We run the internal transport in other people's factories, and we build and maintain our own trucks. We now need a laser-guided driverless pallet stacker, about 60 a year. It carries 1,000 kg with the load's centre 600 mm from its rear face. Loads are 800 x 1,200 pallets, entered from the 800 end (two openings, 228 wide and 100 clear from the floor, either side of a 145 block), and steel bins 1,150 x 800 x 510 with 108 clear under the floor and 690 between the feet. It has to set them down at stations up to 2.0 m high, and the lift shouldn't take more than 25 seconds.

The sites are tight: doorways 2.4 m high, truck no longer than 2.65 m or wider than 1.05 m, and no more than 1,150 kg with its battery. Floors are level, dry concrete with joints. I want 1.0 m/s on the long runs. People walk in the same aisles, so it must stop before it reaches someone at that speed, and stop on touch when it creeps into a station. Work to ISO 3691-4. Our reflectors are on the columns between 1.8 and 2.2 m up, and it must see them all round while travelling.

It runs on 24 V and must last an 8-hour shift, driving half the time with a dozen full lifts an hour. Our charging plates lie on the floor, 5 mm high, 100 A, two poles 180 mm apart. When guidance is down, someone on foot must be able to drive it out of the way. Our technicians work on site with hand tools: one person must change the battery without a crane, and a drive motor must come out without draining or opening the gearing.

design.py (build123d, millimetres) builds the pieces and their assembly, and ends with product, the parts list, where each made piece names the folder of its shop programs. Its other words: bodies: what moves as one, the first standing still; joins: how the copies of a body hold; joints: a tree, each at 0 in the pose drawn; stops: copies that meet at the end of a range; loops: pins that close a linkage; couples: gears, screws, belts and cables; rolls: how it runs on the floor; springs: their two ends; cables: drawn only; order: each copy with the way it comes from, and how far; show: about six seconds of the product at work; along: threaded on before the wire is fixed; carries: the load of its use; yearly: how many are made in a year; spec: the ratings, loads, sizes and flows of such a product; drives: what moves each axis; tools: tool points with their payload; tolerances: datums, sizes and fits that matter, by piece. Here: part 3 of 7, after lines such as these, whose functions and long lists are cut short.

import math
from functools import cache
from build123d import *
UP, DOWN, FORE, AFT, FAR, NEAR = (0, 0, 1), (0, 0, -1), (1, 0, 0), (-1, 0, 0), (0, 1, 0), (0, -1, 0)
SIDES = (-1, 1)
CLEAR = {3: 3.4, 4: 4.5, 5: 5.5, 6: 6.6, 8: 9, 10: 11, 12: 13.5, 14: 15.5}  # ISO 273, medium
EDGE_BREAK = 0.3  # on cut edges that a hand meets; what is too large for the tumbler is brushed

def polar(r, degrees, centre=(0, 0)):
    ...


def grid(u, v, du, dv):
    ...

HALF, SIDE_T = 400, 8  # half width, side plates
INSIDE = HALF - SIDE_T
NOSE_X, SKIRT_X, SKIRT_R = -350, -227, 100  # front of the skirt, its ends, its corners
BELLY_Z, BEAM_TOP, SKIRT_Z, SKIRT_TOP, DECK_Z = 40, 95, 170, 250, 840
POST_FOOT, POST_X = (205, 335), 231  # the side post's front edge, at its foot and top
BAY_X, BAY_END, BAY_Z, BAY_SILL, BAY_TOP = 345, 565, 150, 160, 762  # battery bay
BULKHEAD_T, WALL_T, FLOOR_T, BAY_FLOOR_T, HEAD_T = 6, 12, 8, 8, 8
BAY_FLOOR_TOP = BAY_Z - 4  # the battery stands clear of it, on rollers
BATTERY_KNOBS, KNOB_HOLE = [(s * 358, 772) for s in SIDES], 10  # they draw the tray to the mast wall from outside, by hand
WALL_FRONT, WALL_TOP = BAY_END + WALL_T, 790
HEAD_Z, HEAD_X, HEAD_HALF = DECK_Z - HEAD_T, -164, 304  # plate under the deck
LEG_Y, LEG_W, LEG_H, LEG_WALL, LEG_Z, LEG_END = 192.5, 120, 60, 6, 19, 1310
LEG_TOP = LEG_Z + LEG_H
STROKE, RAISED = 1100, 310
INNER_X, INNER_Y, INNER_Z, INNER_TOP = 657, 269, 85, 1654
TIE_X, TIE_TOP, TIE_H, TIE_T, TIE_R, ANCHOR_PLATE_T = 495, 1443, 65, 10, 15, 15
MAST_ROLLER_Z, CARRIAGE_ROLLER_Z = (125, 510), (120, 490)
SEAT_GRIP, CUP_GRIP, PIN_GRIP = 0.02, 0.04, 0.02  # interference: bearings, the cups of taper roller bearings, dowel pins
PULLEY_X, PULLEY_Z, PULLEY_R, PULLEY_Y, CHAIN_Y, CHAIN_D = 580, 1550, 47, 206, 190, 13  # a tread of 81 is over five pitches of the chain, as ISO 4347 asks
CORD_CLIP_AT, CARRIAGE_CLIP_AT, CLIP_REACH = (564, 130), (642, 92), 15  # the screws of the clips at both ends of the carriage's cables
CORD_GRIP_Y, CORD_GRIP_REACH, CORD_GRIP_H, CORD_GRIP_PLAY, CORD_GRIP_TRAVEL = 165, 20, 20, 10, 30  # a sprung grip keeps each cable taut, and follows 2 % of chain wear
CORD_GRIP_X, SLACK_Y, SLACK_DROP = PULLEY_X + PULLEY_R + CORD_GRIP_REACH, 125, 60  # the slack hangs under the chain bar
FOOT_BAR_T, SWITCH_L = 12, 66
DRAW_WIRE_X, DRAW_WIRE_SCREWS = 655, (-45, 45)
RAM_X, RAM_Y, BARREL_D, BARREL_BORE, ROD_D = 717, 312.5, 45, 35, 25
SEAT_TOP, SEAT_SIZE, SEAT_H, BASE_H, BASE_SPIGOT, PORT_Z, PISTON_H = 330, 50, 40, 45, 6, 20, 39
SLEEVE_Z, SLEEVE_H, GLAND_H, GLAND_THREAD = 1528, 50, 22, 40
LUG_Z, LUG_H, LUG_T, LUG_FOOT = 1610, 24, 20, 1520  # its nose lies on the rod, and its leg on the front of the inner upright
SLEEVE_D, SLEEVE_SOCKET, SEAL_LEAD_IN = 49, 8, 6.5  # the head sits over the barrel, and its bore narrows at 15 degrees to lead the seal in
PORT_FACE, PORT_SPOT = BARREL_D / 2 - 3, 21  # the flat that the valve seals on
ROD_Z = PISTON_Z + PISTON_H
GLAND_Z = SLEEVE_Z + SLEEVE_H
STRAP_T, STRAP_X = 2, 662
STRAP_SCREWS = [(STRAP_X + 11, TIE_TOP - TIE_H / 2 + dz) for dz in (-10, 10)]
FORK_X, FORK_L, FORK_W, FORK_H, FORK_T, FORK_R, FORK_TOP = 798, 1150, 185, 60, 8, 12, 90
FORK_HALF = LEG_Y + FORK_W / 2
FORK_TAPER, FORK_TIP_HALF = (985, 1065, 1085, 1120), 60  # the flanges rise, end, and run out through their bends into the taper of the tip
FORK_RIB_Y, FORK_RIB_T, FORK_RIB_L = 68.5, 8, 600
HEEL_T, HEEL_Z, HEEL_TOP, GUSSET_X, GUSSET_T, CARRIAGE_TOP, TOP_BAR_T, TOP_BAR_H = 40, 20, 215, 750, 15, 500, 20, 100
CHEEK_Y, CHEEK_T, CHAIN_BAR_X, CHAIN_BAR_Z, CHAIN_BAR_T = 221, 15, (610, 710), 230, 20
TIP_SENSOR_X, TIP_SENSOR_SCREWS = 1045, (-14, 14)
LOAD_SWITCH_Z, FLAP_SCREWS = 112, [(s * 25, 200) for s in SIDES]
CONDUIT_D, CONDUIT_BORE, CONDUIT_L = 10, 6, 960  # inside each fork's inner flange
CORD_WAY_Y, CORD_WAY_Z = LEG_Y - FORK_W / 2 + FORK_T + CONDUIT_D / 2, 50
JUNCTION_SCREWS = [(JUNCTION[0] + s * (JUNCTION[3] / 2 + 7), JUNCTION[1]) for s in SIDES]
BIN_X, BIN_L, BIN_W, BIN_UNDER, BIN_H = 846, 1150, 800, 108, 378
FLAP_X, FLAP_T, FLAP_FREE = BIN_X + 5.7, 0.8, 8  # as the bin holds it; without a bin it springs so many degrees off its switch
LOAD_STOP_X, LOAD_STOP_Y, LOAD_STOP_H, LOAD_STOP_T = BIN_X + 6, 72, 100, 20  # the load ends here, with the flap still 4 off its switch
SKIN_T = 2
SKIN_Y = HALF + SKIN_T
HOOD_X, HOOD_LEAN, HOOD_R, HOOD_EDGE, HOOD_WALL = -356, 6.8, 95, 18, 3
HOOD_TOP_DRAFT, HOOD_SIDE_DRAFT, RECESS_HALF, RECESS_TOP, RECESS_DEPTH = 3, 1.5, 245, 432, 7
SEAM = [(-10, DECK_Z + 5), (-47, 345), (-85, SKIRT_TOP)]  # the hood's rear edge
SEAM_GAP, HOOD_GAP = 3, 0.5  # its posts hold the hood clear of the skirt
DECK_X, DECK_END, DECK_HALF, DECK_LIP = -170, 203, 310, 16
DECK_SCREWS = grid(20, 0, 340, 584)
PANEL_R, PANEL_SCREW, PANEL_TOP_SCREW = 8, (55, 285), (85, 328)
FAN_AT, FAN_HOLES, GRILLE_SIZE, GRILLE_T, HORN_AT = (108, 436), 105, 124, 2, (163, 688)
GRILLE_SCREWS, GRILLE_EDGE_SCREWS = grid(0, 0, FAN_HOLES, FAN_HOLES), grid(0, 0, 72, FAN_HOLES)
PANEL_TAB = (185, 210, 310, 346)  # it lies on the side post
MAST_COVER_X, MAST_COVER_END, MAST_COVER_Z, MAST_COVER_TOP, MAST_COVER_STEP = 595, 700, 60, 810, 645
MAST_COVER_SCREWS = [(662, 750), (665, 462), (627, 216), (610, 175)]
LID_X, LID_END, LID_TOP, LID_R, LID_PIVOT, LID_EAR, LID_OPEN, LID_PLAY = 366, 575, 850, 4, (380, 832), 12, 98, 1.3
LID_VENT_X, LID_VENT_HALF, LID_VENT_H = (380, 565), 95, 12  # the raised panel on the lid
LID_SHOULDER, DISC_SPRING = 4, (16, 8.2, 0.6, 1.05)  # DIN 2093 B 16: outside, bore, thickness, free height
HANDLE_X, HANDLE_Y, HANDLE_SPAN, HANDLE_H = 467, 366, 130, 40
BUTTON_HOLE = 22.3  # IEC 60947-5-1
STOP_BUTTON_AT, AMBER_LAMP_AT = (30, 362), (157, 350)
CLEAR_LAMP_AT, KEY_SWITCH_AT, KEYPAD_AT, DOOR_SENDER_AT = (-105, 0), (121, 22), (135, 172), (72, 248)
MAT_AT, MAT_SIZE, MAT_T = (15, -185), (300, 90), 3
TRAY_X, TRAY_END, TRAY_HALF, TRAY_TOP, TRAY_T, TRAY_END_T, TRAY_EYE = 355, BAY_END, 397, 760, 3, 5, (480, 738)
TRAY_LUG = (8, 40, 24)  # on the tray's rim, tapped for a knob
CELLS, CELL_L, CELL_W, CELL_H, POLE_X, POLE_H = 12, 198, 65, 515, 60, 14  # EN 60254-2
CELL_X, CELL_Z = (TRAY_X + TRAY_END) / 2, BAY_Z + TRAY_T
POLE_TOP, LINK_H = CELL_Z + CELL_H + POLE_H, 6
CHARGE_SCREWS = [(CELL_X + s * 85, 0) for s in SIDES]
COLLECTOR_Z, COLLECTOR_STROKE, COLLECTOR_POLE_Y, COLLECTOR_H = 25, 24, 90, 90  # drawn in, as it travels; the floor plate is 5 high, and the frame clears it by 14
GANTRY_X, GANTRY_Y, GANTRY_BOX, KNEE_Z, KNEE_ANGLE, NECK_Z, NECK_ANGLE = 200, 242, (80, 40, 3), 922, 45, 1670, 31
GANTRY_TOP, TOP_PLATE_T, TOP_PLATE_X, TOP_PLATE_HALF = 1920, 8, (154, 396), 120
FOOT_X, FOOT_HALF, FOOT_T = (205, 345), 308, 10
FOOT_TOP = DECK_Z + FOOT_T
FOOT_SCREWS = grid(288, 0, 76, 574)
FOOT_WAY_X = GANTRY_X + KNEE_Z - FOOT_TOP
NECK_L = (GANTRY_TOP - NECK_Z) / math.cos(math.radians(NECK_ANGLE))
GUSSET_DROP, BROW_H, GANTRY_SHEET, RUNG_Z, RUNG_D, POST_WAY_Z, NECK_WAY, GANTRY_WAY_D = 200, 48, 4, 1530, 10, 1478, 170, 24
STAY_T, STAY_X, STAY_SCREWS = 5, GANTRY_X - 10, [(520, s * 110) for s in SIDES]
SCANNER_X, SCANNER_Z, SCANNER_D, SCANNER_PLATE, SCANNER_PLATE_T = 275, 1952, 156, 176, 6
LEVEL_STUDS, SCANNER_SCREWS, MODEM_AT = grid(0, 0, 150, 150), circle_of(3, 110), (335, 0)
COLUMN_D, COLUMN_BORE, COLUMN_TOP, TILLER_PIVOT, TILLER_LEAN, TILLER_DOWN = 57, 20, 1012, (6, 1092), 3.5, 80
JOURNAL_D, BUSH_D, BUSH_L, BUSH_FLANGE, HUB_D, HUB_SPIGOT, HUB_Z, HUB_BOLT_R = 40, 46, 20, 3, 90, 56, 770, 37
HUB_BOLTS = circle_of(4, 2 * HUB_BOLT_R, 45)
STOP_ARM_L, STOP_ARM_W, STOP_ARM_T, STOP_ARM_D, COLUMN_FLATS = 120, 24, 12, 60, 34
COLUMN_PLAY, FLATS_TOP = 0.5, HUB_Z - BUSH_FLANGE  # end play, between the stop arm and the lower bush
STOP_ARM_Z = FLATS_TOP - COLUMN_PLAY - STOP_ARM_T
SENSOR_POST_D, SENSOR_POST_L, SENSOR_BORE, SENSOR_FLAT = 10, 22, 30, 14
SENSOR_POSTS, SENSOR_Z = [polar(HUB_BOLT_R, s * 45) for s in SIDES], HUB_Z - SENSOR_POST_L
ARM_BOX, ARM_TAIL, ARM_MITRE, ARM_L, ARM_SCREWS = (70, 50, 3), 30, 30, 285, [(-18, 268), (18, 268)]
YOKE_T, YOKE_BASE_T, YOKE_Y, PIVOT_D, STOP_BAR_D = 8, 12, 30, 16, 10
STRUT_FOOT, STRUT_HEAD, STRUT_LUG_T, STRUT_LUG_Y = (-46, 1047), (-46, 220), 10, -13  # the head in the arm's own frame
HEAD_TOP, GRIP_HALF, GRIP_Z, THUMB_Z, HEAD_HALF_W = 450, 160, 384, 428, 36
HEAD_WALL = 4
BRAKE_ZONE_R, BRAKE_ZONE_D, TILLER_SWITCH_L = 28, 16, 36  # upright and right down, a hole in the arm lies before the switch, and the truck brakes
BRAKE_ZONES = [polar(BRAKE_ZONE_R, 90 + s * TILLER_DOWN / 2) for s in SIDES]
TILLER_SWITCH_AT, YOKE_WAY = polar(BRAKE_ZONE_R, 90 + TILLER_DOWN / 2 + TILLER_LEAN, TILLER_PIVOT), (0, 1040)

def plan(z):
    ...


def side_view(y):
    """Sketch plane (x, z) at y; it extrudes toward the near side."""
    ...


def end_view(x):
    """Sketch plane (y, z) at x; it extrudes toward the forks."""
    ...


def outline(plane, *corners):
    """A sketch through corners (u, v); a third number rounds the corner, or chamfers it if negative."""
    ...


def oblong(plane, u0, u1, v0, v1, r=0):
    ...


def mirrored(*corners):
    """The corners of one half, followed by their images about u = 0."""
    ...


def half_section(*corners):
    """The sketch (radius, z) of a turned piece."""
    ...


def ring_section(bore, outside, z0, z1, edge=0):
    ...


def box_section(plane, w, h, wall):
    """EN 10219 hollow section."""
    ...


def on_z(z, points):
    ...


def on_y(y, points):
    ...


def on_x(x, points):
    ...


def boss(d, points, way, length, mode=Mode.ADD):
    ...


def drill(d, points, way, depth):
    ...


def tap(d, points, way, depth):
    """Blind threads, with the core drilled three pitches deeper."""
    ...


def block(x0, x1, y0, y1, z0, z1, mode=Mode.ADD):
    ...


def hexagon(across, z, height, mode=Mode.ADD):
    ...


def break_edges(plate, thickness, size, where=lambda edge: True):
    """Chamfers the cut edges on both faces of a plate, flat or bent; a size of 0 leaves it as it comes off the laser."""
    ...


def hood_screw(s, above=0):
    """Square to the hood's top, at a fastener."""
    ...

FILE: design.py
# ---- Lift cylinders, single-acting

@cache
def make_cylinder_base():
    spigot, top = BARREL_BORE / 2 - 0.1, BASE_H + BASE_SPIGOT
    with BuildPart() as base:
        revolve(half_section((0, -SEAT_H - 14), (6, -SEAT_H - 14, -1.4), (6, 0), (BARREL_D / 2, 0, -1), (BARREL_D / 2, BASE_H, -2), (spigot, BASE_H), (spigot, top, -0.5), (9, top), (9, top - 2),
                             (5, top - 2), (5, PORT_Z - 8), (0, PORT_Z - 8)), Axis.Z)
        drill(PORT_SPOT, [(0, PORT_FACE, PORT_Z)], FAR, BARREL_D)
        drill(14, [(0, PORT_FACE, PORT_Z)], NEAR, 13)  # ISO 9974 port M14 x 1.5
        drill(12.5, [(0, PORT_FACE, PORT_Z)], NEAR, 17)
    return base.part


@cache
def make_barrel():
    with BuildPart() as barrel:
        revolve(ring_section(BARREL_BORE, BARREL_D, 0, SLEEVE_Z + SLEEVE_SOCKET - SEAT_TOP - BASE_H), Axis.Z)
    return barrel.part


@cache
def make_cylinder_head():
    """Its socket centres it on the barrel. The piston's seal passes the thread and the vent untouched, and the throat carries it over the barrel's edge."""
    socket, throat, core, r = BARREL_D / 2 + 0.05, BARREL_BORE / 2 - 0.05, GLAND_THREAD / 2 - 0.8, GLAND_THREAD / 2
    with BuildPart() as head:
        revolve(half_section((socket, 0), (SLEEVE_D / 2, 0), (SLEEVE_D / 2, SLEEVE_H), (r, SLEEVE_H), (r, SLEEVE_H - 18), (r + 0.3, SLEEVE_H - 18), (r + 0.3, SLEEVE_H - 22),
                             (core, SLEEVE_H - 22), (core, SLEEVE_SOCKET + 1 + SEAL_LEAD_IN), (throat, SLEEVE_SOCKET + 1), (throat, SLEEVE_SOCKET), (socket, SLEEVE_SOCKET)), Axis.Z)
        drill(3, [(0, -SLEEVE_D / 2, 20)], FAR, 8)  # vent over the piston
    return head.part


@cache
def make_gland():
    """Guides the rod; its nose stops the piston at full stroke."""
    nose, bore, guide = ROD_Z + STROKE - GLAND_Z, ROD_D / 2 + 0.04, BARREL_BORE / 2 - 0.2
    with BuildPart() as gland:
        revolve(half_section((bore, nose, -0.5), (guide, nose, -1), (guide, -18), (GLAND_THREAD / 2, -18, -1.2), (GLAND_THREAD / 2, -3), (GLAND_THREAD / 2 - 1.2, -3), (GLAND_THREAD / 2 - 1.2, 0),
                             (SLEEVE_D / 2, 0), (SLEEVE_D / 2, GLAND_H, -1), (16.5, GLAND_H), (16.5, GLAND_H - 5), (bore, GLAND_H - 5)), Axis.Z)
        for s in SIDES:
            drill(5, [(s * SLEEVE_D / 2, 0, 8)], (-s, 0, 0), 6)  # for a pin spanner
    return gland.part


@cache
def make_piston():
    r = BARREL_BORE / 2 - 0.15
    with BuildPart() as piston:
        revolve(half_section((0, 0), (12.5, 0, -0.8), (12.5, 3), (11.95, 3), (11.95, 4.3), (12.5, 4.3), (12.5, 12), (r, 12), (r, PISTON_H, -1), (4.6, PISTON_H), (4.6, PISTON_H + 3), (6, PISTON_H + 3),
                             (6, PISTON_H + 18, -1.4), (0, PISTON_H + 18)), Axis.Z)
    return piston.part


@cache
def make_piston_seal():
    """A U-cup, as it is before the barrel closes its lip."""
    with BuildPart() as seal:
        revolve(half_section((12.5, 0), (14, 0), (15, 3), (16.4, 0), (BARREL_BORE / 2 + 0.7, 0.5), (BARREL_BORE / 2, 4), (BARREL_BORE / 2, 7), (12.5, 7)), Axis.Z)
    return seal.part


@cache
def make_piston_rod():
    """The wiper goes on over a fitting cone, which the top thread holds."""
    with BuildPart() as rod:
        boss(ROD_D, [(0, 0, 0)], UP, LUG_Z - ROD_Z)
        tap(12, [(0, 0, 0)], UP, 22)
        tap(10, [(0, 0, LUG_Z - ROD_Z)], DOWN, 19)
    return rod.part


@cache
def make_burst_valve():
    """An elbow with the hose-burst valve inside and a captive seal under its shoulder; the hose leaves toward -y."""
    with BuildPart() as valve:
        revolve(half_section((3, -11), (7, -11, -1), (7, 0), (9.5, 0), (9.5, 32, -1), (0, 32), (0, 25), (3, 25)), Axis.Z)
        boss(15, [(0, -4, 21)], NEAR, 26)
        drill(5, [(0, 0, 21)], NEAR, 30)
    return valve.part


@cache
def make_cylinder_strap():
    r, tail = BARREL_D / 2, STRAP_X - RAM_X
    arc = lambda radius: [polar(radius, a) for a in (90, 5, -80)]
    with BuildPart() as strap:
        with BuildSketch():
            with BuildLine():
                ThreePointArc(*arc(r))
                Line(arc(r)[2], arc(r + STRAP_T)[2])
                ThreePointArc(*arc(r + STRAP_T))
                Polyline((0, r + STRAP_T), (tail, r + STRAP_T), (tail, r), (0, r))
            make_face()
        extrude(amount=TIE_H / 2 + 4, both=True, dir=UP)
        drill(CLEAR[6], [(x - RAM_X, r, z - TIE_TOP + TIE_H / 2) for x, z in STRAP_SCREWS], FAR, STRAP_T)
    return strap.part


def make_draw_wire_encoder():
    with BuildPart() as encoder:
        extrude(oblong(plan(0), -20, 20, -54, 54, 5), 4)
        extrude(oblong(side_view(34), -30, 30, 4, 70, 12), 68)
        boss(10, [(20, 0, 68)], UP, 10)
        drill(CLEAR[5], [(0, y, 0) for y in DRAW_WIRE_SCREWS], UP, 4)
    return encoder.part


@cache
def make_proximity_switch(length=SWITCH_L):
    """M12 x 1; the sensing face is z = 0."""
    with BuildPart() as switch:
        revolve(half_section((0, 0), (6, 0, -0.5), (6, length - 6), (4, length - 6), (4, length), (0, length)), Axis.Z)
    return switch.part


# ---- Carriage: one weldment

@cache
def make_fork(edge=EDGE_BREAK):
    """Its root is bevelled and welded through to the heel plate, under a fillet of 10 whose toe is ground: 110 MPa there with the rated load."""
    half, t, bend = FORK_W / 2, FORK_T, FORK_R + FORK_T
    rise, steep, run_out, flat = FORK_TAPER
    with BuildPart() as fork:
        extrude(outline(end_view(0), *mirrored((half - t, -t, FORK_R), (half - t, -FORK_H - 6), (half, -FORK_H - 6), (half, 0, bend))), FORK_L)
        extrude(outline(side_view(half + 1), (305, -FORK_H - 6), (325, -FORK_H), (rise, -FORK_H), (steep, -37), (run_out, -bend), (FORK_L + 1, -bend), (FORK_L + 1, -FORK_H - 7), (305, -FORK_H - 7)),
                bend + 1, mode=Mode.SUBTRACT)
        twist = (run_out, half - bend, -bend), (flat - run_out, 0, 0), 90  # square to the sheet, the cut winds once round the bend
        add(Solid.extrude_linear_with_rotation(oblong(end_view(run_out), half - bend, half + 4, -2 * bend - 4, -bend).face(), *twist), mode=Mode.SUBTRACT)
        tip = (flat, half - bend), (FORK_L, FORK_TIP_HALF), (FORK_L + 1, FORK_TIP_HALF), (FORK_L + 1, half + 1), (flat, half + 1)
        extrude(outline(plan(1), *tip), -bend - 2, mode=Mode.SUBTRACT)
        split(bisect_by=Plane.XZ, keep=Keep.BOTTOM)
        mirror(about=Plane.XZ)
        break_edges(fork, t, edge, lambda e: 0 < e.center().X < run_out or e.center().X > FORK_L - 1)
        if edge:
            for inset, out in ((0, 1), (t, -1)):  # the break runs on round the bend and along the tip, outside and inside
                y = half - inset
                burr = outline(end_view(run_out), (y - out * (edge + 1), -bend - 1), (y + out, -bend + edge + 1), (y + out, -bend - 1))
                add(Solid.extrude_linear_with_rotation(burr.face(), *twist), mode=Mode.SUBTRACT)
                extrude(outline(plan(-inset - out * edge), *tip), 2 * edge, dir=(0, 0, out), taper=-45, mode=Mode.SUBTRACT)
        split(bisect_by=Plane.XZ, keep=Keep.BOTTOM)
        mirror(about=Plane.XZ)
        drill(4, [(TIP_SENSOR_X, y, 0) for y in TIP_SENSOR_SCREWS], DOWN, t)
    return fork.part


@cache
def make_fork_conduit():
    with BuildPart() as tube:
        revolve(ring_section(CONDUIT_BORE, CONDUIT_D, 0, CONDUIT_L), Axis.Z)
    return tube.part


@cache
def make_load_stop():
    """It stands between the forks, so that no weld ends on their tops."""
    with BuildPart() as stop:
        extrude(outline(side_view(LOAD_STOP_T / 2), (FORK_X, 0), (LOAD_STOP_X, 0), (LOAD_STOP_X, LOAD_STOP_H, -20), (FORK_X, LOAD_STOP_H)), LOAD_STOP_T)
    return stop.part


@cache
def make_fork_rib(edge=EDGE_BREAK):
    with BuildPart() as rib:
        extrude(outline(side_view(FORK_RIB_T / 2), (0, 0), (FORK_RIB_L, 0), (FORK_RIB_L, -20), (FORK_RIB_L - 300, FORK_T - FORK_H), (0, FORK_T - FORK_H)), FORK_RIB_T)
        break_edges(rib, FORK_RIB_T, edge)
    return rib.part


def make_heel_plate(edge=EDGE_BREAK):
    gap, over, arch = LEG_W / 2 + 4, LEG_TOP + 3, LEG_Y - FORK_W / 2 - 15
    with BuildPart() as plate:
        extrude(outline(end_view(0), *mirrored((arch, over, 25), (arch, HEEL_Z), (LEG_Y - gap, HEEL_Z), (LEG_Y - gap, over, 8), (LEG_Y + gap, over, 8), (LEG_Y + gap, HEEL_Z),
                                               (FORK_HALF, HEEL_Z), (FORK_HALF, HEEL_TOP))), -HEEL_T)
        break_edges(plate, HEEL_T, edge)
        drill(12, [(0, 0, LOAD_SWITCH_Z)], AFT, 22)
        drill(11, [(0, 0, LOAD_SWITCH_Z)], AFT, HEEL_T)
        tap(5, on_x(0, FLAP_SCREWS), AFT, 14)
        drill(CONDUIT_BORE, [(0, s * CORD_WAY_Y, CORD_WAY_Z) for s in SIDES], AFT, HEEL_T)
    return plate.part


@cache
def make_carriage_gusset(edge=EDGE_BREAK):
    with BuildPart() as gusset:
        extrude(outline(side_view(GUSSET_T / 2), (GUSSET_X, HEEL_Z, 5), (FORK_X, HEEL_Z), (FORK_X, HEEL_TOP), (GUSSET_X + TOP_BAR_T + 2, CARRIAGE_TOP, 8), (GUSSET_X, CARRIAGE_TOP, 8)), GUSSET_T)
        break_edges(gusset, GUSSET_T, edge)
    return gusset.part


def make_top_bar(edge=EDGE_BREAK):
    with BuildPart() as bar:
        extrude(oblong(end_view(0), -FORK_HALF, FORK_HALF, -TOP_BAR_H, -8), TOP_BAR_T)
        break_edges(bar, TOP_BAR_T, edge)
    return bar.part


@cache
def make_carriage_cheek(edge=EDGE_BREAK):
    back, (low, high) = INNER_X - 30, CARRIAGE_ROLLER_Z
    with BuildPart() as cheek:
        extrude(outline(side_view(CHEEK_T / 2), (back, low - 28, 15), (FORK_X - HEEL_T, low - 28), (FORK_X - HEEL_T, HEEL_TOP), (GUSSET_X, CARRIAGE_TOP - TOP_BAR_H - 20), (GUSSET_X, CARRIAGE_TOP - 8),
                        (INNER_X + 40, high + 30, 15), (back, high + 30, 15)), CHEEK_T)
        break_edges(cheek, CHEEK_T, edge)
        drill(25, [(INNER_X, CHEEK_T / 2, z) for z in CARRIAGE_ROLLER_Z], NEAR, CHEEK_T)
    return cheek.part


def make_chain_bar():
    x = PULLEY_X + PULLEY_R
    with BuildPart() as bar:
        extrude(oblong(plan(0), *CHAIN_BAR_X, CHEEK_T - CHEEK_Y, CHEEK_Y - CHEEK_T), CHAIN_BAR_T)
        for s in SIDES:
            extrude(oblong(plan(0), CHAIN_BAR_X[0] - 10, x + 7, s * (SLACK_Y - 20), s * (CORD_GRIP_Y + 7), 6), CHAIN_BAR_T, mode=Mode.SUBTRACT)  # for the cable's slack
        drill(8.5, [(CORD_GRIP_X, s * CORD_GRIP_Y, 0) for s in SIDES], UP, CHAIN_BAR_T)
        drill(CLEAR[14], [(x, s * CHAIN_Y, 0) for s in SIDES], UP, CHAIN_BAR_T)
        tap(4, on_z(CHAIN_BAR_T, JUNCTION_SCREWS), DOWN, 8)
        tap(5, [(CARRIAGE_CLIP_AT[0], s * CARRIAGE_CLIP_AT[1], CHAIN_BAR_T) for s in SIDES], DOWN, 13)
    return bar.part


def make_load_flap():
    reach, t = FLAP_X - FORK_X, FLAP_T
    drop = t * math.tan(math.radians(22.5))
    with BuildPart() as flap:
        extrude(outline(side_view(40), (0, 212), (0, 185, 4 + t), (reach - t, 185 - reach + t, 4), (reach - t, 95), (reach, 95), (reach, 185 - reach + t + drop, 4 + t), (t, 185 + drop, 4), (t, 212)), 80)
        drill(CLEAR[5], on_x(0, FLAP_SCREWS), FORE, t)
    return flap.part


@cache
def make_tip_sensor():
    with BuildPart() as sensor:
        extrude(oblong(plan(0), -18, 18, -21, 21, 3), -15)
        boss(10, [(18, 0, -8)], FORE, 2)
        drill(CLEAR[4], [(0, y, 0) for y in TIP_SENSOR_SCREWS], DOWN, 15)
    return sensor.part


def make_bin():
    """The stacking bin on the forks; z = 0 is the underside of its floor."""
    x, y, post = BIN_L / 2, BIN_W / 2, 55
    with BuildPart() as box:
        block(6 - x, x - 6, 6 - y, y - 6, 0, BIN_H)
        for z in (BIN_H / 3 - 4, 2 * BIN_H / 3 - 8):  # beads
            extrude(oblong(plan(z - 9), -x, x, -y, y) - oblong(plan(z - 9), 14 - x, x - 14, 14 - y, y - 14), 18, mode=Mode.SUBTRACT)
        block(16 - x, x - 16, 16 - y, y - 16, 3, BIN_H, Mode.SUBTRACT)
        with Locations(*grid(0, 0, BIN_L - post, BIN_W - post)):
            block(-post / 2, post / 2, -post / 2, post / 2, -BIN_UNDER, BIN_H + 4)
            block(-post / 2 - 5, post / 2 + 5, -post / 2 - 5, post / 2 + 5, BIN_H + 4, BIN_H + 24)  # stacking cups
        for s in SIDES:
            with Locations((0, s * (y - 20))):
                block(-x, x, -20, 20, -BIN_UNDER, 14 - BIN_UNDER)  # runner
            with Locations(*[(k * 461, s * (y - 13)) for k in (-1, 0, 1)]):
                block(-13, 13, -13, 13, 14 - BIN_UNDER, 1)
    return box.part


# ---- Gantry: one weldment. Each length of tube is built along z.

def mitred(length, start=(0, 0), end=(0, 0)):
    """A length of the gantry's tube; each end rises by its two angles toward +x and +y."""
    extrude(box_section(plan(-60), *GANTRY_BOX), length + 120)
    for z, (mitre, bevel), keep in ((0, start, Keep.TOP), (length, end, Keep.BOTTOM)):
        split(bisect_by=Plane((0, 0, z), z_dir=(-math.tan(math.radians(mitre)), -math.tan(math.radians(bevel)), 1)), keep=keep)


FOOT_L = (KNEE_Z - FOOT_TOP) / math.cos(math.radians(KNEE_ANGLE))


@cache
def make_gantry_foot():
    with BuildPart() as foot:
        mitred(FOOT_L, (-KNEE_ANGLE, 0), (-KNEE_ANGLE / 2, 0))
    return foot.part


def gantry_post(s):
    with BuildPart() as post:
        mitred(NECK_Z - KNEE_Z, (KNEE_ANGLE / 2, 0), (0, s * NECK_ANGLE / 2))
        drill(GANTRY_WAY_D, [(0, -s * GANTRY_BOX[1] / 2, POST_WAY_Z - KNEE_Z)], (0, s, 0), GANTRY_BOX[2])
    return post.part


def make_near_gantry_post():
    return gantry_post(-1)


def make_far_gantry_post():
    return gantry_post(1)


@cache
def make_gantry_neck():
    """Built for the near side, where it leans toward +y."""
    with BuildPart() as neck:
        mitred(NECK_L, (0, NECK_ANGLE / 2), (0, NECK_ANGLE))
        drill(GANTRY_WAY_D, [(0, GANTRY_BOX[1] / 2, NECK_WAY)], NEAR, GANTRY_BOX[2])
    return neck.part


@cache
def make_gantry_gusset():
    """In the plane of the neck's outside; z = 0 at its top edge."""
    with BuildPart() as gusset:
        extrude(outline(side_view(GANTRY_SHEET / 2), (0, 0), (TOP_PLATE_X[1] - GANTRY_X - GANTRY_BOX[0] / 2, 0), (TOP_PLATE_X[1] - GANTRY_X - GANTRY_BOX[0] / 2, -6),
                        (4, -GUSSET_DROP / math.cos(math.radians(NECK_ANGLE))), (0, -GUSSET_DROP / math.cos(math.radians(NECK_ANGLE)))), GANTRY_SHEET)
    return gusset.part


def neck_inside(z):
    return GANTRY_Y - (z - NECK_Z) * math.tan(math.radians(NECK_ANGLE)) - GANTRY_BOX[1] / 2 / math.cos(math.radians(NECK_ANGLE))


def make_gantry_brow():
    with BuildPart() as brow:
        extrude(outline(end_view(0), *mirrored((neck_inside(GANTRY_TOP - BROW_H), -BROW_H), (neck_inside(GANTRY_TOP), 0))), GANTRY_SHEET)
    return brow.part


def make_gantry_top():
    with BuildPart() as plate:
        extrude(oblong(plan(0), *TOP_PLATE_X, -TOP_PLATE_HALF, TOP_PLATE_HALF, 5), TOP_PLATE_T)
        drill(8, [(SCANNER_X + x, y, 0) for x, y in LEVEL_STUDS], UP, TOP_PLATE_T)
        drill(BUTTON_HOLE, on_z(0, [MODEM_AT]), UP, TOP_PLATE_T)
    return plate.part


def make_gantry_base(edge=EDGE_BREAK):
    with BuildPart() as plate:
        extrude(oblong(plan(0), *FOOT_X, -FOOT_HALF, FOOT_HALF, 8), FOOT_T)
        break_edges(plate, FOOT_T, edge)
        drill(CLEAR[8], on_z(0, FOOT_SCREWS), UP, FOOT_T)
        drill(28, [(FOOT_WAY_X, s * GANTRY_Y, 0) for s in SIDES], UP, FOOT_T)
    return plate.part


def make_gantry_rung():
    with BuildPart() as rung:
        boss(RUNG_D, [(0, GANTRY_Y - GANTRY_BOX[1] / 2, 0)], NEAR, 2 * GANTRY_Y - GANTRY_BOX[1])
    return rung.part


def make_gantry_stay(edge=EDGE_BREAK):
    half, end = GANTRY_Y - GANTRY_BOX[1] / 2, STAY_SCREWS[0][0] + 18
    with BuildPart() as stay:
        extrude(outline(plan(0), (STAY_X, -half), (end - 90, -half, 20), (end, -140, 10), (end, 140, 10), (end - 90, half, 20), (STAY_X, half)), STAY_T)
        extrude(oblong(plan(0), STAY_X + 45, end - 100, 50 - half, half - 50, 30), STAY_T, mode=Mode.SUBTRACT)
        break_edges(stay, STAY_T, edge)
        for x, y in STAY_SCREWS:
            extrude(oblong(plan(0), x - 8, x + 8, y - CLEAR[8] / 2, y + CLEAR[8] / 2, CLEAR[8] / 2), STAY_T, mode=Mode.SUBTRACT)
    return stay.part


def make_scanner_plate():
    half = SCANNER_PLATE / 2
    with BuildPart() as plate:
        extrude(oblong(plan(0), -half, half, -half, half, 10), -SCANNER_PLATE_T)
        drill(CLEAR[8], on_z(0, LEVEL_STUDS), DOWN, SCANNER_PLATE_T)
        drill(CLEAR[6], on_z(0, SCANNER_SCREWS), DOWN, SCANNER_PLATE_T)
    return plate.part


def make_scanner_base():
    r = SCANNER_D / 2
    with BuildPart() as base:
        revolve(half_section((0, 0), (r, 0, -1), (r, 50), (12, 50), (12, 106.1), (28, 106.1), (28, 110), (0, 110)), Axis.Z)
        boss(24, [(r - 5, 0, 36)], FORE, 50)  # plug
        drill(6, on_z(0, SCANNER_SCREWS), UP, 14)
    return base.part


def make_scanner_head():
    r = SCANNER_D / 2
    with BuildPart() as head:
        revolve(half_section((12.05, 50.1), (30, 50.1), (30, 51), (r, 51), (r, 106, 4), (12.05, 106)), Axis.Z)
        drill(34, [(-r, 0, 78)], FORE, 8)  # lens
    return head.part


def make_beacon():
    with BuildPart() as beacon:
        revolve(half_section((0, 0), (29, 0), (22, 52, 8), (0, 52)), Axis.Z)
    return beacon.part

# ---- Covers

def hood_body(inset=0, bottom=SKIRT_TOP, rear=10):
    """The hood as a solid, inset from its outside."""
    lean, draft = math.radians(HOOD_LEAN), math.radians(HOOD_SIDE_DRAFT)
    front = lambda z: HOOD_X + (z - SKIRT_TOP) * math.tan(lean) + inset / math.cos(lean)
    half = lambda x: SKIN_Y - inset - (SEAM[0][0] - x) * math.tan(draft)
    face = Plane((HOOD_X, 0, SKIRT_TOP), x_dir=FAR, z_dir=(math.cos(lean), 0, -math.sin(lean)))  # the front, looking inward
    with BuildPart() as body:
        extrude(outline(side_view(HALF + 20), (front(bottom), bottom), (rear, bottom), (rear, DECK_Z + 20), (front(DECK_Z + 20), DECK_Z + 20)), 2 * HALF + 40)
        extrude(outline(plan(bottom), *[(x, s * half(x)) for x, s in ((NOSE_X - 50, -1), (rear, -1), (rear, 1), (NOSE_X - 50, 1))]), DECK_Z, mode=Mode.INTERSECT)
        split(bisect_by=Plane(hood_screw(0, -inset)), keep=Keep.BOTTOM)
        fillet(body.edges().filter_by(lambda e: abs(e.tangent_at(0).Z) > 0.9).sort_by(Axis.X)[:2], HOOD_R - inset)
        fillet(body.faces().sort_by(Axis.Z)[-1].edges().filter_by(lambda e: e.center().X < rear - 1), HOOD_EDGE - inset)
        grow = inset * math.tan(math.radians(17.5))
        extrude(oblong(face.offset(inset), -RECESS_HALF - grow, RECESS_HALF + grow, -120, RECESS_TOP + grow, 25 + grow), RECESS_DEPTH, taper=55, mode=Mode.SUBTRACT)
        for depth, radius in ((0, 12 - inset), (RECESS_DEPTH, 9 + inset)):
            level = body.edges().filter_by(lambda e: all(abs(face.to_local_coords(e @ k).Z - inset - depth) < 0.01 for k in (0, 1)))
            fillet(level.filter_by(lambda e: abs(e.center().Y) < RECESS_HALF + 5 and bottom + 1 < e.center().Z < SKIRT_TOP + RECESS_TOP + 10), radius)
    return body.part


def make_hood():
    with BuildPart() as hood:
        add(hood_body())
        add(hood_body(HOOD_WALL, SKIRT_TOP - 10, 20), mode=Mode.SUBTRACT)
        extrude(outline(side_view(HALF + 20), SEAM[0], (*SEAM[1], 60), SEAM[2], (SEAM[2][0], SKIRT_TOP - 5), (30, SKIRT_TOP - 5), (30, SEAM[0][1])), 2 * HALF + 40, mode=Mode.SUBTRACT)
        extrude(oblong(plan(DECK_Z - 30), DECK_X - 3, 60, -DECK_HALF - 2, DECK_HALF + 2, 8), 40, mode=Mode.SUBTRACT)  # round the deck
        with Locations(*[hood_screw(s) for s in SIDES]):
            Cylinder(6, 4 * HOOD_WALL, mode=Mode.SUBTRACT)
    return hood.part


def side_panel(s, edge):
    """Built for the near side; the far one is its mirror image."""
    top, r = DECK_Z + SKIN_T, PANEL_R
    seam = [(x + SEAM_GAP, z) for x, z in SEAM]
    with BuildPart() as panel:
        extrude(outline(end_view(seam[2][0]), (-SKIN_Y, SKIRT_TOP), (-HALF, SKIRT_TOP), (-HALF, DECK_Z, r), (-DECK_HALF - 1, DECK_Z), (-DECK_HALF - 1, top), (-SKIN_Y, top, r + SKIN_T)), POST_X - seam[2][0])
        extrude(outline(side_view(0), (seam[0][0], top + 1), (seam[0][0], DECK_Z - 12), (*seam[1], 60), seam[2], (POST_FOOT[0] - 2, SKIRT_TOP, 75), (POST_X - 2, DECK_Z - 12), (POST_X - 2, top + 1)),
                SKIN_Y + 1, mode=Mode.INTERSECT)
        break_edges(panel, SKIN_T, edge)
        with BuildPart() as tab:
            extrude(oblong(side_view(-HALF), *PANEL_TAB, 8), SKIN_T)
            break_edges(tab, SKIN_T, edge)
        drill(CLEAR[6], on_y(-SKIN_Y, [PANEL_SCREW]), FAR, SKIN_T)
        drill(CLEAR[6], [(PANEL_TOP_SCREW[0], -PANEL_TOP_SCREW[1], top)], DOWN, SKIN_T)
        drill(BUTTON_HOLE, [(x, -y, top) for x, y in (STOP_BUTTON_AT, AMBER_LAMP_AT)], DOWN, SKIN_T)
        if s < 0:
            drill(BUTTON_HOLE, on_y(-SKIN_Y, [HORN_AT]), FAR, SKIN_T)
            drill(FAN_HOLES + 5, on_y(-SKIN_Y, [FAN_AT]), FAR, SKIN_T)
            drill(CLEAR[4], on_y(-SKIN_Y, grid(*FAN_AT, FAN_HOLES, FAN_HOLES)), FAR, SKIN_T)
            drill(3, on_y(-SKIN_Y, [(FAN_AT[0] + u, FAN_AT[1] + v) for u, v in GRILLE_EDGE_SCREWS]), FAR, SKIN_T)
        else:
            mirror(about=Plane.XZ, mode=Mode.REPLACE)
    return panel.part


def make_near_side_panel(edge=EDGE_BREAK):
    return side_panel(-1, edge)


def make_far_side_panel(edge=EDGE_BREAK):
    return side_panel(1, edge)


def make_fan_grille():
    half = GRILLE_SIZE / 2
    holes = [(14 * (i + j % 2 / 2), 12 * j) for i in range(-4, 4) for j in range(-4, 5)]
    with BuildPart() as grille:
        extrude(oblong(plan(0), -half, half, -half, half, 4), GRILLE_T)
        drill(10, on_z(0, [p for p in holes if math.hypot(*p) < FAN_HOLES / 2]), UP, GRILLE_T)
        drill(CLEAR[4], on_z(0, GRILLE_SCREWS), UP, GRILLE_T)
        drill(CLEAR[3], on_z(0, GRILLE_EDGE_SCREWS), UP, GRILLE_T)
    return grille.part


def make_fan():
    with BuildPart() as fan:
        extrude(oblong(plan(0), -60, 60, -60, 60, 6), 25)
        drill(115, [(0, 0, 0)], UP, 25)
        boss(46, [(0, 0, 2)], UP, 23)
        with Locations(Rot(0, 0, 45), Rot(0, 0, 135)):
            block(-60, 60, -2.5, 2.5, 22, 25)
        with Locations(*[Rot(0, 0, 360 * k / 7) * Pos(38, 0, 11) * Rot(35, 0, 0) for k in range(7)]):
            Box(34, 26, 1.5)  # blades
        drill(4.4, on_z(0, GRILLE_SCREWS), UP, 25)
    return fan.part


def mast_cover(s, edge):
    """Built for the near side; the far one is its mirror image."""
    end, r = MAST_COVER_END, 3
    with BuildPart() as cover:
        extrude(outline(plan(MAST_COVER_Z), (MAST_COVER_X, -SKIN_Y), (end, -SKIN_Y, r + SKIN_T), (end, 35 - HALF), (end - SKIN_T, 35 - HALF), (end - SKIN_T, -HALF, r), (MAST_COVER_X, -HALF)), MAST_COVER_TOP - MAST_COVER_Z)
        block(MAST_COVER_X, MAST_COVER_STEP, -SKIN_Y, -HALF, MAST_COVER_Z, BAY_SILL + 2, Mode.SUBTRACT)
        break_edges(cover, SKIN_T, edge)
        drill(CLEAR[6], on_y(-SKIN_Y, MAST_COVER_SCREWS), FAR, SKIN_T)
        if s > 0:
            mirror(about=Plane.XZ, mode=Mode.REPLACE)
    return cover.part


def make_near_mast_cover(edge=EDGE_BREAK):
    return mast_cover(-1, edge)


def make_far_mast_cover(edge=EDGE_BREAK):
    return mast_cover(1, edge)


def make_deck(edge=EDGE_BREAK):
    top, r = DECK_Z + SKIN_T, 2
    with BuildPart() as deck:
        extrude(outline(side_view(DECK_HALF), (DECK_X, top - DECK_LIP), (DECK_X + SKIN_T, top - DECK_LIP), (DECK_X + SKIN_T, DECK_Z, r), (DECK_END, DECK_Z), (DECK_END, top), (DECK_X, top, r + SKIN_T)), 2 * DECK_HALF)
        break_edges(deck, SKIN_T, edge)
        drill(COLUMN_D + 3, [(0, 0, top)], DOWN, SKIN_T)
        drill(BUTTON_HOLE, on_z(top, [CLEAR_LAMP_AT, KEY_SWITCH_AT, KEYPAD_AT, DOOR_SENDER_AT]), DOWN, SKIN_T)
        drill(CLEAR[6], on_z(top, DECK_SCREWS), DOWN, SKIN_T)
    return deck.part


def make_deck_mat():
    with BuildPart() as mat:
        with BuildSketch():
            RectangleRounded(*MAT_SIZE, 6)
        extrude(amount=MAT_T)
    return mat.part


def handle_screws():
    return [(HANDLE_X + k * HANDLE_SPAN / 2, s * HANDLE_Y) for s in SIDES for k in SIDES]


def make_battery_lid(edge=EDGE_BREAK):
    t, r, under = SKIN_T, LID_R, LID_TOP - SKIN_T
    flat_end, inside = LID_END - r - t - 2, HALF + LID_PLAY
    with BuildPart() as lid:
        extrude(outline(end_view(LID_X), *mirrored((inside, under, r), (inside, BAY_TOP), (inside + t, BAY_TOP), (inside + t, LID_TOP, r + t))), flat_end - LID_X)
        extrude(outline(side_view(INSIDE - 2), (flat_end, under), (LID_END - t, under, r), (LID_END - t, WALL_TOP), (LID_END, WALL_TOP), (LID_END, LID_TOP, r + t), (flat_end, LID_TOP)), 2 * INSIDE - 4)
        break_edges(lid, t, edge)
        drill(8.3, [(LID_PIVOT[0], -inside - t, LID_PIVOT[1])], FAR, 2 * (inside + t))
        drill(CLEAR[6], on_z(under, handle_screws()), UP, t)
        extrude(oblong(plan(under), LID_VENT_X[0] + 50, LID_VENT_X[1] - 50, 30 - LID_VENT_HALF, LID_VENT_HALF - 30, 15), t, mode=Mode.SUBTRACT)  # under the vent cover
    return lid.part


def make_lid_vent_cover():
    """Its flanges stand on the lid; the gas of charging leaves at its open ends."""
    t, half, h = SKIN_T, LID_VENT_HALF, LID_VENT_H
    with BuildPart() as cover:
        extrude(outline(end_view(LID_VENT_X[0]), *mirrored((half - t, h - t, t), (half - t, 0), (half, 0), (half, h, 2 * t))), LID_VENT_X[1] - LID_VENT_X[0])
    return cover.part


@cache
def make_lid_spring():
    """As it is before the pivot's head presses it 0.35 flatter, with 420 N."""
    outside, bore, t, free = DISC_SPRING
    with BuildPart() as spring:
        revolve(half_section((outside / 2, 0), (outside / 2, t), (bore / 2, free), (bore / 2, free - t)), Axis.Z)
    return spring.part


@cache
def make_lid_handle():
    half = HANDLE_SPAN / 2
    with BuildPart() as handle:
        extrude(outline(side_view(11), *mirrored((half - 13, HANDLE_H - 13, 12), (half - 13, 0), (half + 11, 0), (half + 6, HANDLE_H, 22))), 22)
        drill(6, [(s * half, 0, 0) for s in SIDES], UP, 14)
    return handle.part


# ---- Battery

@cache
def make_tray_half():
    t, wall, half = TRAY_T, TRAY_X - CELL_X, TRAY_HALF - TRAY_END_T
    with BuildPart() as tray:
        extrude(outline(side_view(half), (wall, TRAY_TOP), (wall, BAY_Z, 2 * t), (0, BAY_Z), (0, CELL_Z), (wall + t, CELL_Z, t), (wall + t, TRAY_TOP)), 2 * half)
    return tray.part


@cache
def make_tray_lug():
    """It stands on the rim, flush with the side that lies on the mast wall."""
    t, w, h = TRAY_LUG
    with BuildPart() as lug:
        extrude(outline(end_view(0), *mirrored((w / 2, TRAY_TOP), (w / 2, TRAY_TOP + h, 8))), -t)
        drill(8, [(0, 0, BATTERY_KNOBS[0][1])], AFT, t)
    return lug.part


@cache
def make_battery_knob():
    """DIN 6336 star knob 40, M8 x 20"""
    with BuildPart() as knob:
        with BuildSketch(plan(13)) as star:
            Circle(20)
            with PolarLocations(22.4, 7):
                Circle(6, mode=Mode.SUBTRACT)
            fillet(star.vertices(), 2.4)
        extrude(amount=13)
        revolve(half_section((0, -20), (4, -20, -0.8), (4, 0), (7, 0), (7, 13), (0, 13)), Axis.Z)
    return knob.part


@cache
def make_tray_end(edge=EDGE_BREAK):
    """The far one is turned round, so that the line between the two eyes passes over the battery's centre of mass."""
    with BuildPart() as end:
        extrude(oblong(side_view(TRAY_END_T / 2), TRAY_X - CELL_X, TRAY_END - CELL_X, BAY_Z, TRAY_TOP, 6), TRAY_END_T)
        break_edges(end, TRAY_END_T, edge)
        drill(28, [(TRAY_EYE[0] - CELL_X, TRAY_END_T / 2, TRAY_EYE[1])], NEAR, TRAY_END_T)
    return end.part


@cache
def make_cell():
    poles = [(s * POLE_X, 0) for s in SIDES]
    with BuildPart() as cell:
        block(-CELL_L / 2, CELL_L / 2, -CELL_W / 2, CELL_W / 2, 0, CELL_H)
        boss(26, on_z(CELL_H, poles), UP, POLE_H)
        boss(36, [(0, 0, CELL_H)], UP, 22)  # vent plug
        drill(10, on_z(CELL_H + POLE_H, poles), DOWN, 18)
    return cell.part


@cache
def make_cell_link():
    with BuildPart() as link:
        extrude(oblong(plan(0), -14, 14, -CELL_W / 2 - 14, CELL_W / 2 + 14, 14), LINK_H)
        drill(CLEAR[10], [(0, s * CELL_W / 2, 0) for s in SIDES], UP, LINK_H)
    return link.part


@cache
def make_pole_screw():
    """Its head is moulded over, and its collar seals on the link's jacket: no live metal is bare."""
    with BuildPart() as bolt:
        revolve(half_section((0, -20), (5, -20, -1), (5, 0), (10.8, 0), (10.8, 3), (0, 3)), Axis.Z)
        hexagon(18, 3, 10)
    return bolt.part


@cache
def make_cable_lug():
    with BuildPart() as lug:
        extrude(oblong(plan(0), -12, 32, -12, 12, 11), LINK_H)
        boss(18, [(20, 0, 0)], UP, 26)
        drill(CLEAR[10], [(0, 0, 0)], UP, LINK_H)
    return lug.part


def make_charging_contacts():
    """The collector's housing. Its motor lets the shoe down when the truck stands over a floor plate, and draws it in before the truck moves."""
    low = -COLLECTOR_H
    with BuildPart() as housing:
        extrude(oblong(plan(0), -97, 97, -38, 38, 4), -6)
        block(-70, 70, -30, 30, low, -6)
        block(-40.2, 40.2, -20.2, 20.2, low + 10, low + 16 + COLLECTOR_STROKE, Mode.SUBTRACT)
        block(-25.2, 25.2, -12.2, 12.2, low, low + 10, Mode.SUBTRACT)
        drill(CLEAR[6], [(x - CELL_X, y, 0) for x, y in CHARGE_SCREWS], DOWN, 6)
    return housing.part


def make_charging_shoe():
    """Its two poles meet the floor plate on either side of the drive wheel's track."""
    face, head = COLLECTOR_Z - BAY_FLOOR_TOP + BAY_FLOOR_T, 10 - COLLECTOR_H + COLLECTOR_STROKE
    with BuildPart() as shoe:
        block(-40, 40, -20, 20, head, head + 6)
        block(-25, 25, -12, 12, face + 22, head)
        extrude(oblong(plan(face + 12), -60, 60, -COLLECTOR_POLE_Y - 22, COLLECTOR_POLE_Y + 22, 6), 10)
        for s in SIDES:
            extrude(outline(side_view(s * COLLECTOR_POLE_Y + 16), *mirrored((25, face), (55, face + 12))), 32)
    return shoe.part


# ---- Tiller. The arm's pieces are built upright about the hinge, and lean with it.

ARM_PLACE = Pos(TILLER_PIVOT[0], 0, TILLER_PIVOT[1]) * Rot(0, -TILLER_LEAN, 0)
STOP_BAR_OUT = (ARM_BOX[0] + STOP_BAR_D) / 2
STOP_BAR_AT = (ARM_PLACE * Pos(STOP_BAR_OUT, 0, STOP_BAR_OUT * math.tan(math.radians(TILLER_DOWN / 2)))).position  # stops the arm one way and its tail the other
STRUT_TOP = (ARM_PLACE * Pos(STRUT_HEAD[0], 0, STRUT_HEAD[1])).position
STRUT_WAY = STRUT_TOP - Vector(STRUT_FOOT[0], 0, STRUT_FOOT[1])
YOKE_Z = COLUMN_TOP + YOKE_BASE_T


def make_tiller_hub():
    with BuildPart() as hub:
        revolve(half_section((BUSH_D / 2, HUB_Z, -0.5), (HUB_D / 2, HUB_Z, -1), (HUB_D / 2, HEAD_Z, -1), (HUB_SPIGOT / 2, HEAD_Z), (HUB_SPIGOT / 2, DECK_Z, -1), (BUSH_D / 2, DECK_Z, -0.5)), Axis.Z)
        tap(6, on_z(HEAD_Z, HUB_BOLTS), DOWN, 15)
        tap(6, on_z(HUB_Z, SENSOR_POSTS), UP, 13)
    return hub.part


@cache
def make_column_bush():
    with BuildPart() as bush:
        revolve(half_section((JOURNAL_D / 2, BUSH_FLANGE - BUSH_L), (BUSH_D / 2, BUSH_FLANGE - BUSH_L, -0.5), (BUSH_D / 2, 0), (26, 0), (26, BUSH_FLANGE), (JOURNAL_D / 2, BUSH_FLANGE, -0.5)), Axis.Z)
    return bush.part


def make_tiller_column():
    r, shoulder, seat, end = JOURNAL_D / 2 - 0.03, DECK_Z + BUSH_FLANGE, SENSOR_BORE / 2 - 0.03, SENSOR_Z - 20
    with BuildPart() as column:
        revolve(half_section((COLUMN_BORE / 2, end), (seat, end, -1), (seat, SENSOR_Z + 1), (r, SENSOR_Z + 1, -1), (r, STOP_ARM_Z - 1.85), (18.75, STOP_ARM_Z - 1.85), (18.75, STOP_ARM_Z), (r, STOP_ARM_Z),
                             (r, shoulder), (COLUMN_D / 2, shoulder), (COLUMN_D / 2, COLUMN_TOP), (COLUMN_BORE / 2, COLUMN_TOP)), Axis.Z)
        with Locations(Rot(0, 0, 0), Rot(0, 0, 180)):
            block(-r, r, COLUMN_FLATS / 2, JOURNAL_D, end, FLATS_TOP, Mode.SUBTRACT)  # flats for the stop arm
        block(-r, r, SENSOR_FLAT - 0.03, r, end, SENSOR_Z + 1, Mode.SUBTRACT)  # flat for the potentiometer
    return column.part


def make_column_stop_arm():
    play = 0.2
    with BuildPart() as arm:
        with BuildSketch() as sketch:
            Circle(STOP_ARM_D / 2)
            Rectangle(STOP_ARM_L, STOP_ARM_W, align=(Align.MAX, Align.CENTER))
            fillet(sketch.vertices().filter_by(lambda v: v.X < 0), 4)
        extrude(amount=STOP_ARM_T)
        with BuildSketch():
            Circle((JOURNAL_D + play) / 2)
            Rectangle(STOP_ARM_D, COLUMN_FLATS + play, mode=Mode.INTERSECT)
        extrude(amount=STOP_ARM_T, mode=Mode.SUBTRACT)
    return arm.part


@cache
def make_sensor_post():
    with BuildPart() as post:
        revolve(half_section((0, 10), (3, 10, -0.6), (3, 0), (SENSOR_POST_D / 2, 0), (SENSOR_POST_D / 2, -SENSOR_POST_L), (2, -SENSOR_POST_L), (2, 10 - SENSOR_POST_L), (0, 10 - SENSOR_POST_L)), Axis.Z)
    return post.part


def make_tiller_sensor():
    with BuildPart() as body:
        revolve(half_section((19.05, 0), (44, 0), (44, -3), (30, -3), (30, -18, -1), (19.05, -18), (19.05, -15), (23, -15), (23, -3), (19.05, -3)), Axis.Z)
        drill(CLEAR[4], on_z(0, SENSOR_POSTS), DOWN, 3)
    return body.part


def make_sensor_rotor():
    with BuildPart() as rotor:
        revolve(half_section((SENSOR_BORE / 2, 0), (19, 0), (19, -3.1), (22.9, -3.1), (22.9, -14.9), (19, -14.9), (19, -18), (SENSOR_BORE / 2, -18)), Axis.Z)
        block(-7, 7, SENSOR_FLAT, SENSOR_BORE / 2 + 1, -18, 0)
    return rotor.part


def make_yoke_base():
    half = YOKE_Y + YOKE_T / 2
    with BuildPart() as base:
        extrude(oblong(plan(0), STRUT_FOOT[0] - 14, 46, -half, half, 6), YOKE_BASE_T)
        drill(COLUMN_BORE, [(0, 0, 0)], UP, YOKE_BASE_T)
    return base.part


def yoke_cheek():
    x, z = STOP_BAR_AT.X, STOP_BAR_AT.Z
    extrude(outline(side_view(YOKE_T / 2), (-28, YOKE_Z), (38, YOKE_Z), (x + 13, z - 25, 20), (x + 13, z + 13, 10), (-32, z + 8, 8)), YOKE_T)
    drill(PIVOT_D, on_y(YOKE_T / 2, [TILLER_PIVOT]), NEAR, YOKE_T)
    drill(STOP_BAR_D - PIN_GRIP, on_y(YOKE_T / 2, [(x, z)]), NEAR, YOKE_T)


def make_yoke_cheek():
    with BuildPart() as cheek:
        yoke_cheek()
    return cheek.part


def make_switch_cheek():
    with BuildPart() as cheek:
        yoke_cheek()
        drill(12, on_y(YOKE_T / 2, [TILLER_SWITCH_AT]), NEAR, YOKE_T)
        drill(8, on_y(YOKE_T / 2, [YOKE_WAY]), NEAR, YOKE_T)
    return cheek.part


def make_strut_lug():
    x, z = STRUT_FOOT
    with BuildPart() as lug:
        extrude(outline(side_view(STRUT_LUG_T / 2), (x - 10, YOKE_Z), (x + 10, YOKE_Z), (x + 10, z + 10, 10), (x - 10, z + 10, 10)), STRUT_LUG_T)
        drill(5, on_y(STRUT_LUG_T / 2, [STRUT_FOOT]), NEAR, STRUT_LUG_T)
    return lug.part


def make_tiller_arm():
    w, h, wall = ARM_BOX
    with BuildPart() as arm:
        extrude(box_section(plan(ARM_L), *ARM_BOX), -ARM_L - 2 * ARM_TAIL)
        split(bisect_by=Plane((0, 0, -ARM_TAIL), z_dir=(math.tan(math.radians(ARM_MITRE)), 0, 1)))  # long where it meets the stop bar, short where the cable leaves
        drill(25, [(0, h / 2, 0)], NEAR, h)
        drill(CLEAR[5], on_y(h / 2, ARM_SCREWS), NEAR, h)
        drill(BRAKE_ZONE_D, on_y(h / 2, BRAKE_ZONES), NEAR, wall)
    return arm.part


def make_arm_hub():
    with BuildPart() as hub:
        revolve(ring_section(PIVOT_D + 0.06, 24.9, YOKE_T / 2 - YOKE_Y + 0.3, YOKE_Y - YOKE_T / 2 - 0.3, 0.5), Axis.Z)
    return hub.part


def make_arm_fin():
    front, (x, z) = -ARM_BOX[0] / 2, STRUT_HEAD
    with BuildPart() as fin:
        extrude(outline(side_view(STRUT_LUG_T / 2), (front, 66), (front, z + 50), (front - 5, z + 50), (x - 10, z + 5, 20), (-82, 98, 8), (front - 6, 66)), STRUT_LUG_T)
        drill(5, on_y(STRUT_LUG_T / 2, [STRUT_HEAD]), NEAR, STRUT_LUG_T)
    return fin.part


def make_tiller_pin():
    half, r = YOKE_Y + YOKE_T / 2, PIVOT_D / 2 - 0.02
    with BuildPart() as pin:
        revolve(half_section((0, half + 4), (13, half + 4, -1), (13, half), (r, half), (r, -half - 0.1), (7.6, -half - 0.1), (7.6, -half - 1.2), (r, -half - 1.2), (r, -half - 4, -0.8), (0, -half - 4)), Axis.Z)
    return pin.part


def tiller_head_body(inset=0):
    """The middle and its two loop grips as a solid, inset from the outside."""
    w, h, _ = ARM_BOX
    face, depth, outer, inner = end_view(inset - 16), 32 - 2 * inset, GRIP_HALF - inset, GRIP_HALF - 24 + inset
    with BuildPart() as body:
        extrude(outline(face, *mirrored((20, ARM_L + 4 + inset), (outer, ARM_L + 24 + inset, 35 - inset), (outer, GRIP_Z + 16 - inset, 35 - inset))), depth)
        for s in SIDES:
            extrude(outline(face, (s * (48 - inset), ARM_L + 32 - inset, 12 + inset), (s * inner, ARM_L + 45 - inset, 14 + inset), (s * inner, GRIP_Z - 16 + inset, 14 + inset),
                            (s * (48 - inset), GRIP_Z - 16 + inset, 12 + inset)), depth, mode=Mode.SUBTRACT)
        fillet(body.edges().filter_by(Plane.YZ), 9 - inset)
        levels = (ARM_L + inset, w / 2 + 3, h / 2 + 3), (GRIP_Z, w / 2 + 3, HEAD_HALF_W), (HEAD_TOP - inset, w / 2 - 3, HEAD_HALF_W)
        loft([oblong(plan(z), inset - x, x - inset, inset - y, y - inset, 12 - inset) for z, x, y in levels], ruled=True)
    return body.part


def make_tiller_head():
    """A shell with two loop grips; its spigot sits in the arm."""
    w, h, wall = ARM_BOX
    with BuildPart() as head:
        add(tiller_head_body())
        add(tiller_head_body(HEAD_WALL), mode=Mode.SUBTRACT)
        extrude(oblong(plan(ARM_L), wall + 0.3 - w / 2, w / 2 - wall - 0.3, wall + 0.3 - h / 2, h / 2 - wall - 0.3, 4), -34)
        extrude(oblong(plan(ARM_L - 34), -11, 11, -14, 14, 6), 50, mode=Mode.SUBTRACT)  # cable way
        drill(CLEAR[5], on_y(h / 2, ARM_SCREWS), NEAR, h)
        drill(22.3, [(0, 0, HEAD_TOP)], DOWN, HEAD_WALL + 1)
        drill(12.3, [(0, HEAD_HALF_W, THUMB_Z)], NEAR, 2 * HEAD_HALF_W)
    return head.part


def snap_neck(d, wall):
    """A slit neck whose barb catches behind the wall."""
    r, barb = d / 2, -wall - 0.1
    revolve(half_section((r - 1.2, 0), (r, 0), (r, barb), (r + 0.6, barb), (r - 0.3, barb - 3), (r - 1.2, barb - 3)), Axis.Z)
    with Locations(Rot(0, 0, 45), Rot(0, 0, -45)):
        block(-d, d, -1, 1, barb - 3, -1, Mode.SUBTRACT)
    boss(d - 5, [(0, 0, 0)], DOWN, wall + 3)  # contacts


def make_belly_switch():
    with BuildPart() as switch:
        extrude(outline(side_view(34), (-50, 0, 3), (26, 0, 3), (18, 20, 12), (-44, 16, 10)), 68)
        snap_neck(22, HEAD_WALL)
    return switch.part


@cache
def make_thumb_switch():
    with BuildPart() as switch:
        extrude(outline(plan(0), (-40, 22, 11), (40, 22, 11), (22, -26, 12), (-22, -26, 12)), 16, taper=12)
        snap_neck(12, HEAD_WALL)
    return switch.part


def strut_eye(z):
    boss(12, [(0, -3, z)], FAR, 6)


def make_gas_spring_tube():
    """Along z from its eye."""
    with BuildPart() as tube:
        strut_eye(0)
        block(-4, 4, -3, 3, 0, 17)
        revolve(half_section((0, 16), (7.5, 16, 2), (7.5, 146, 2), (3.03, 146), (3.03, 20), (0, 20)), Axis.Z)
        drill(6.1, [(0, -3, 0)], FAR, 6)
    return tube.part


def make_gas_spring_rod():
    with BuildPart() as rod:
        strut_eye(0)
        boss(5.98, [(0, 0, 0)], UP, 142)
        drill(6.1, [(0, -3, 0)], FAR, 6)
    return rod.part


# ---- Controls and electrics. Panel devices stand on z = 0 on an M22 x 1.5 neck.

def neck(depth=16):
    boss(22, [(0, 0, 0)], DOWN, depth)


@cache
def make_panel_nut():
    with BuildPart() as nut:
        revolve(ring_section(22, 29, 0, 6, 0.5), Axis.Z)
    return nut.part
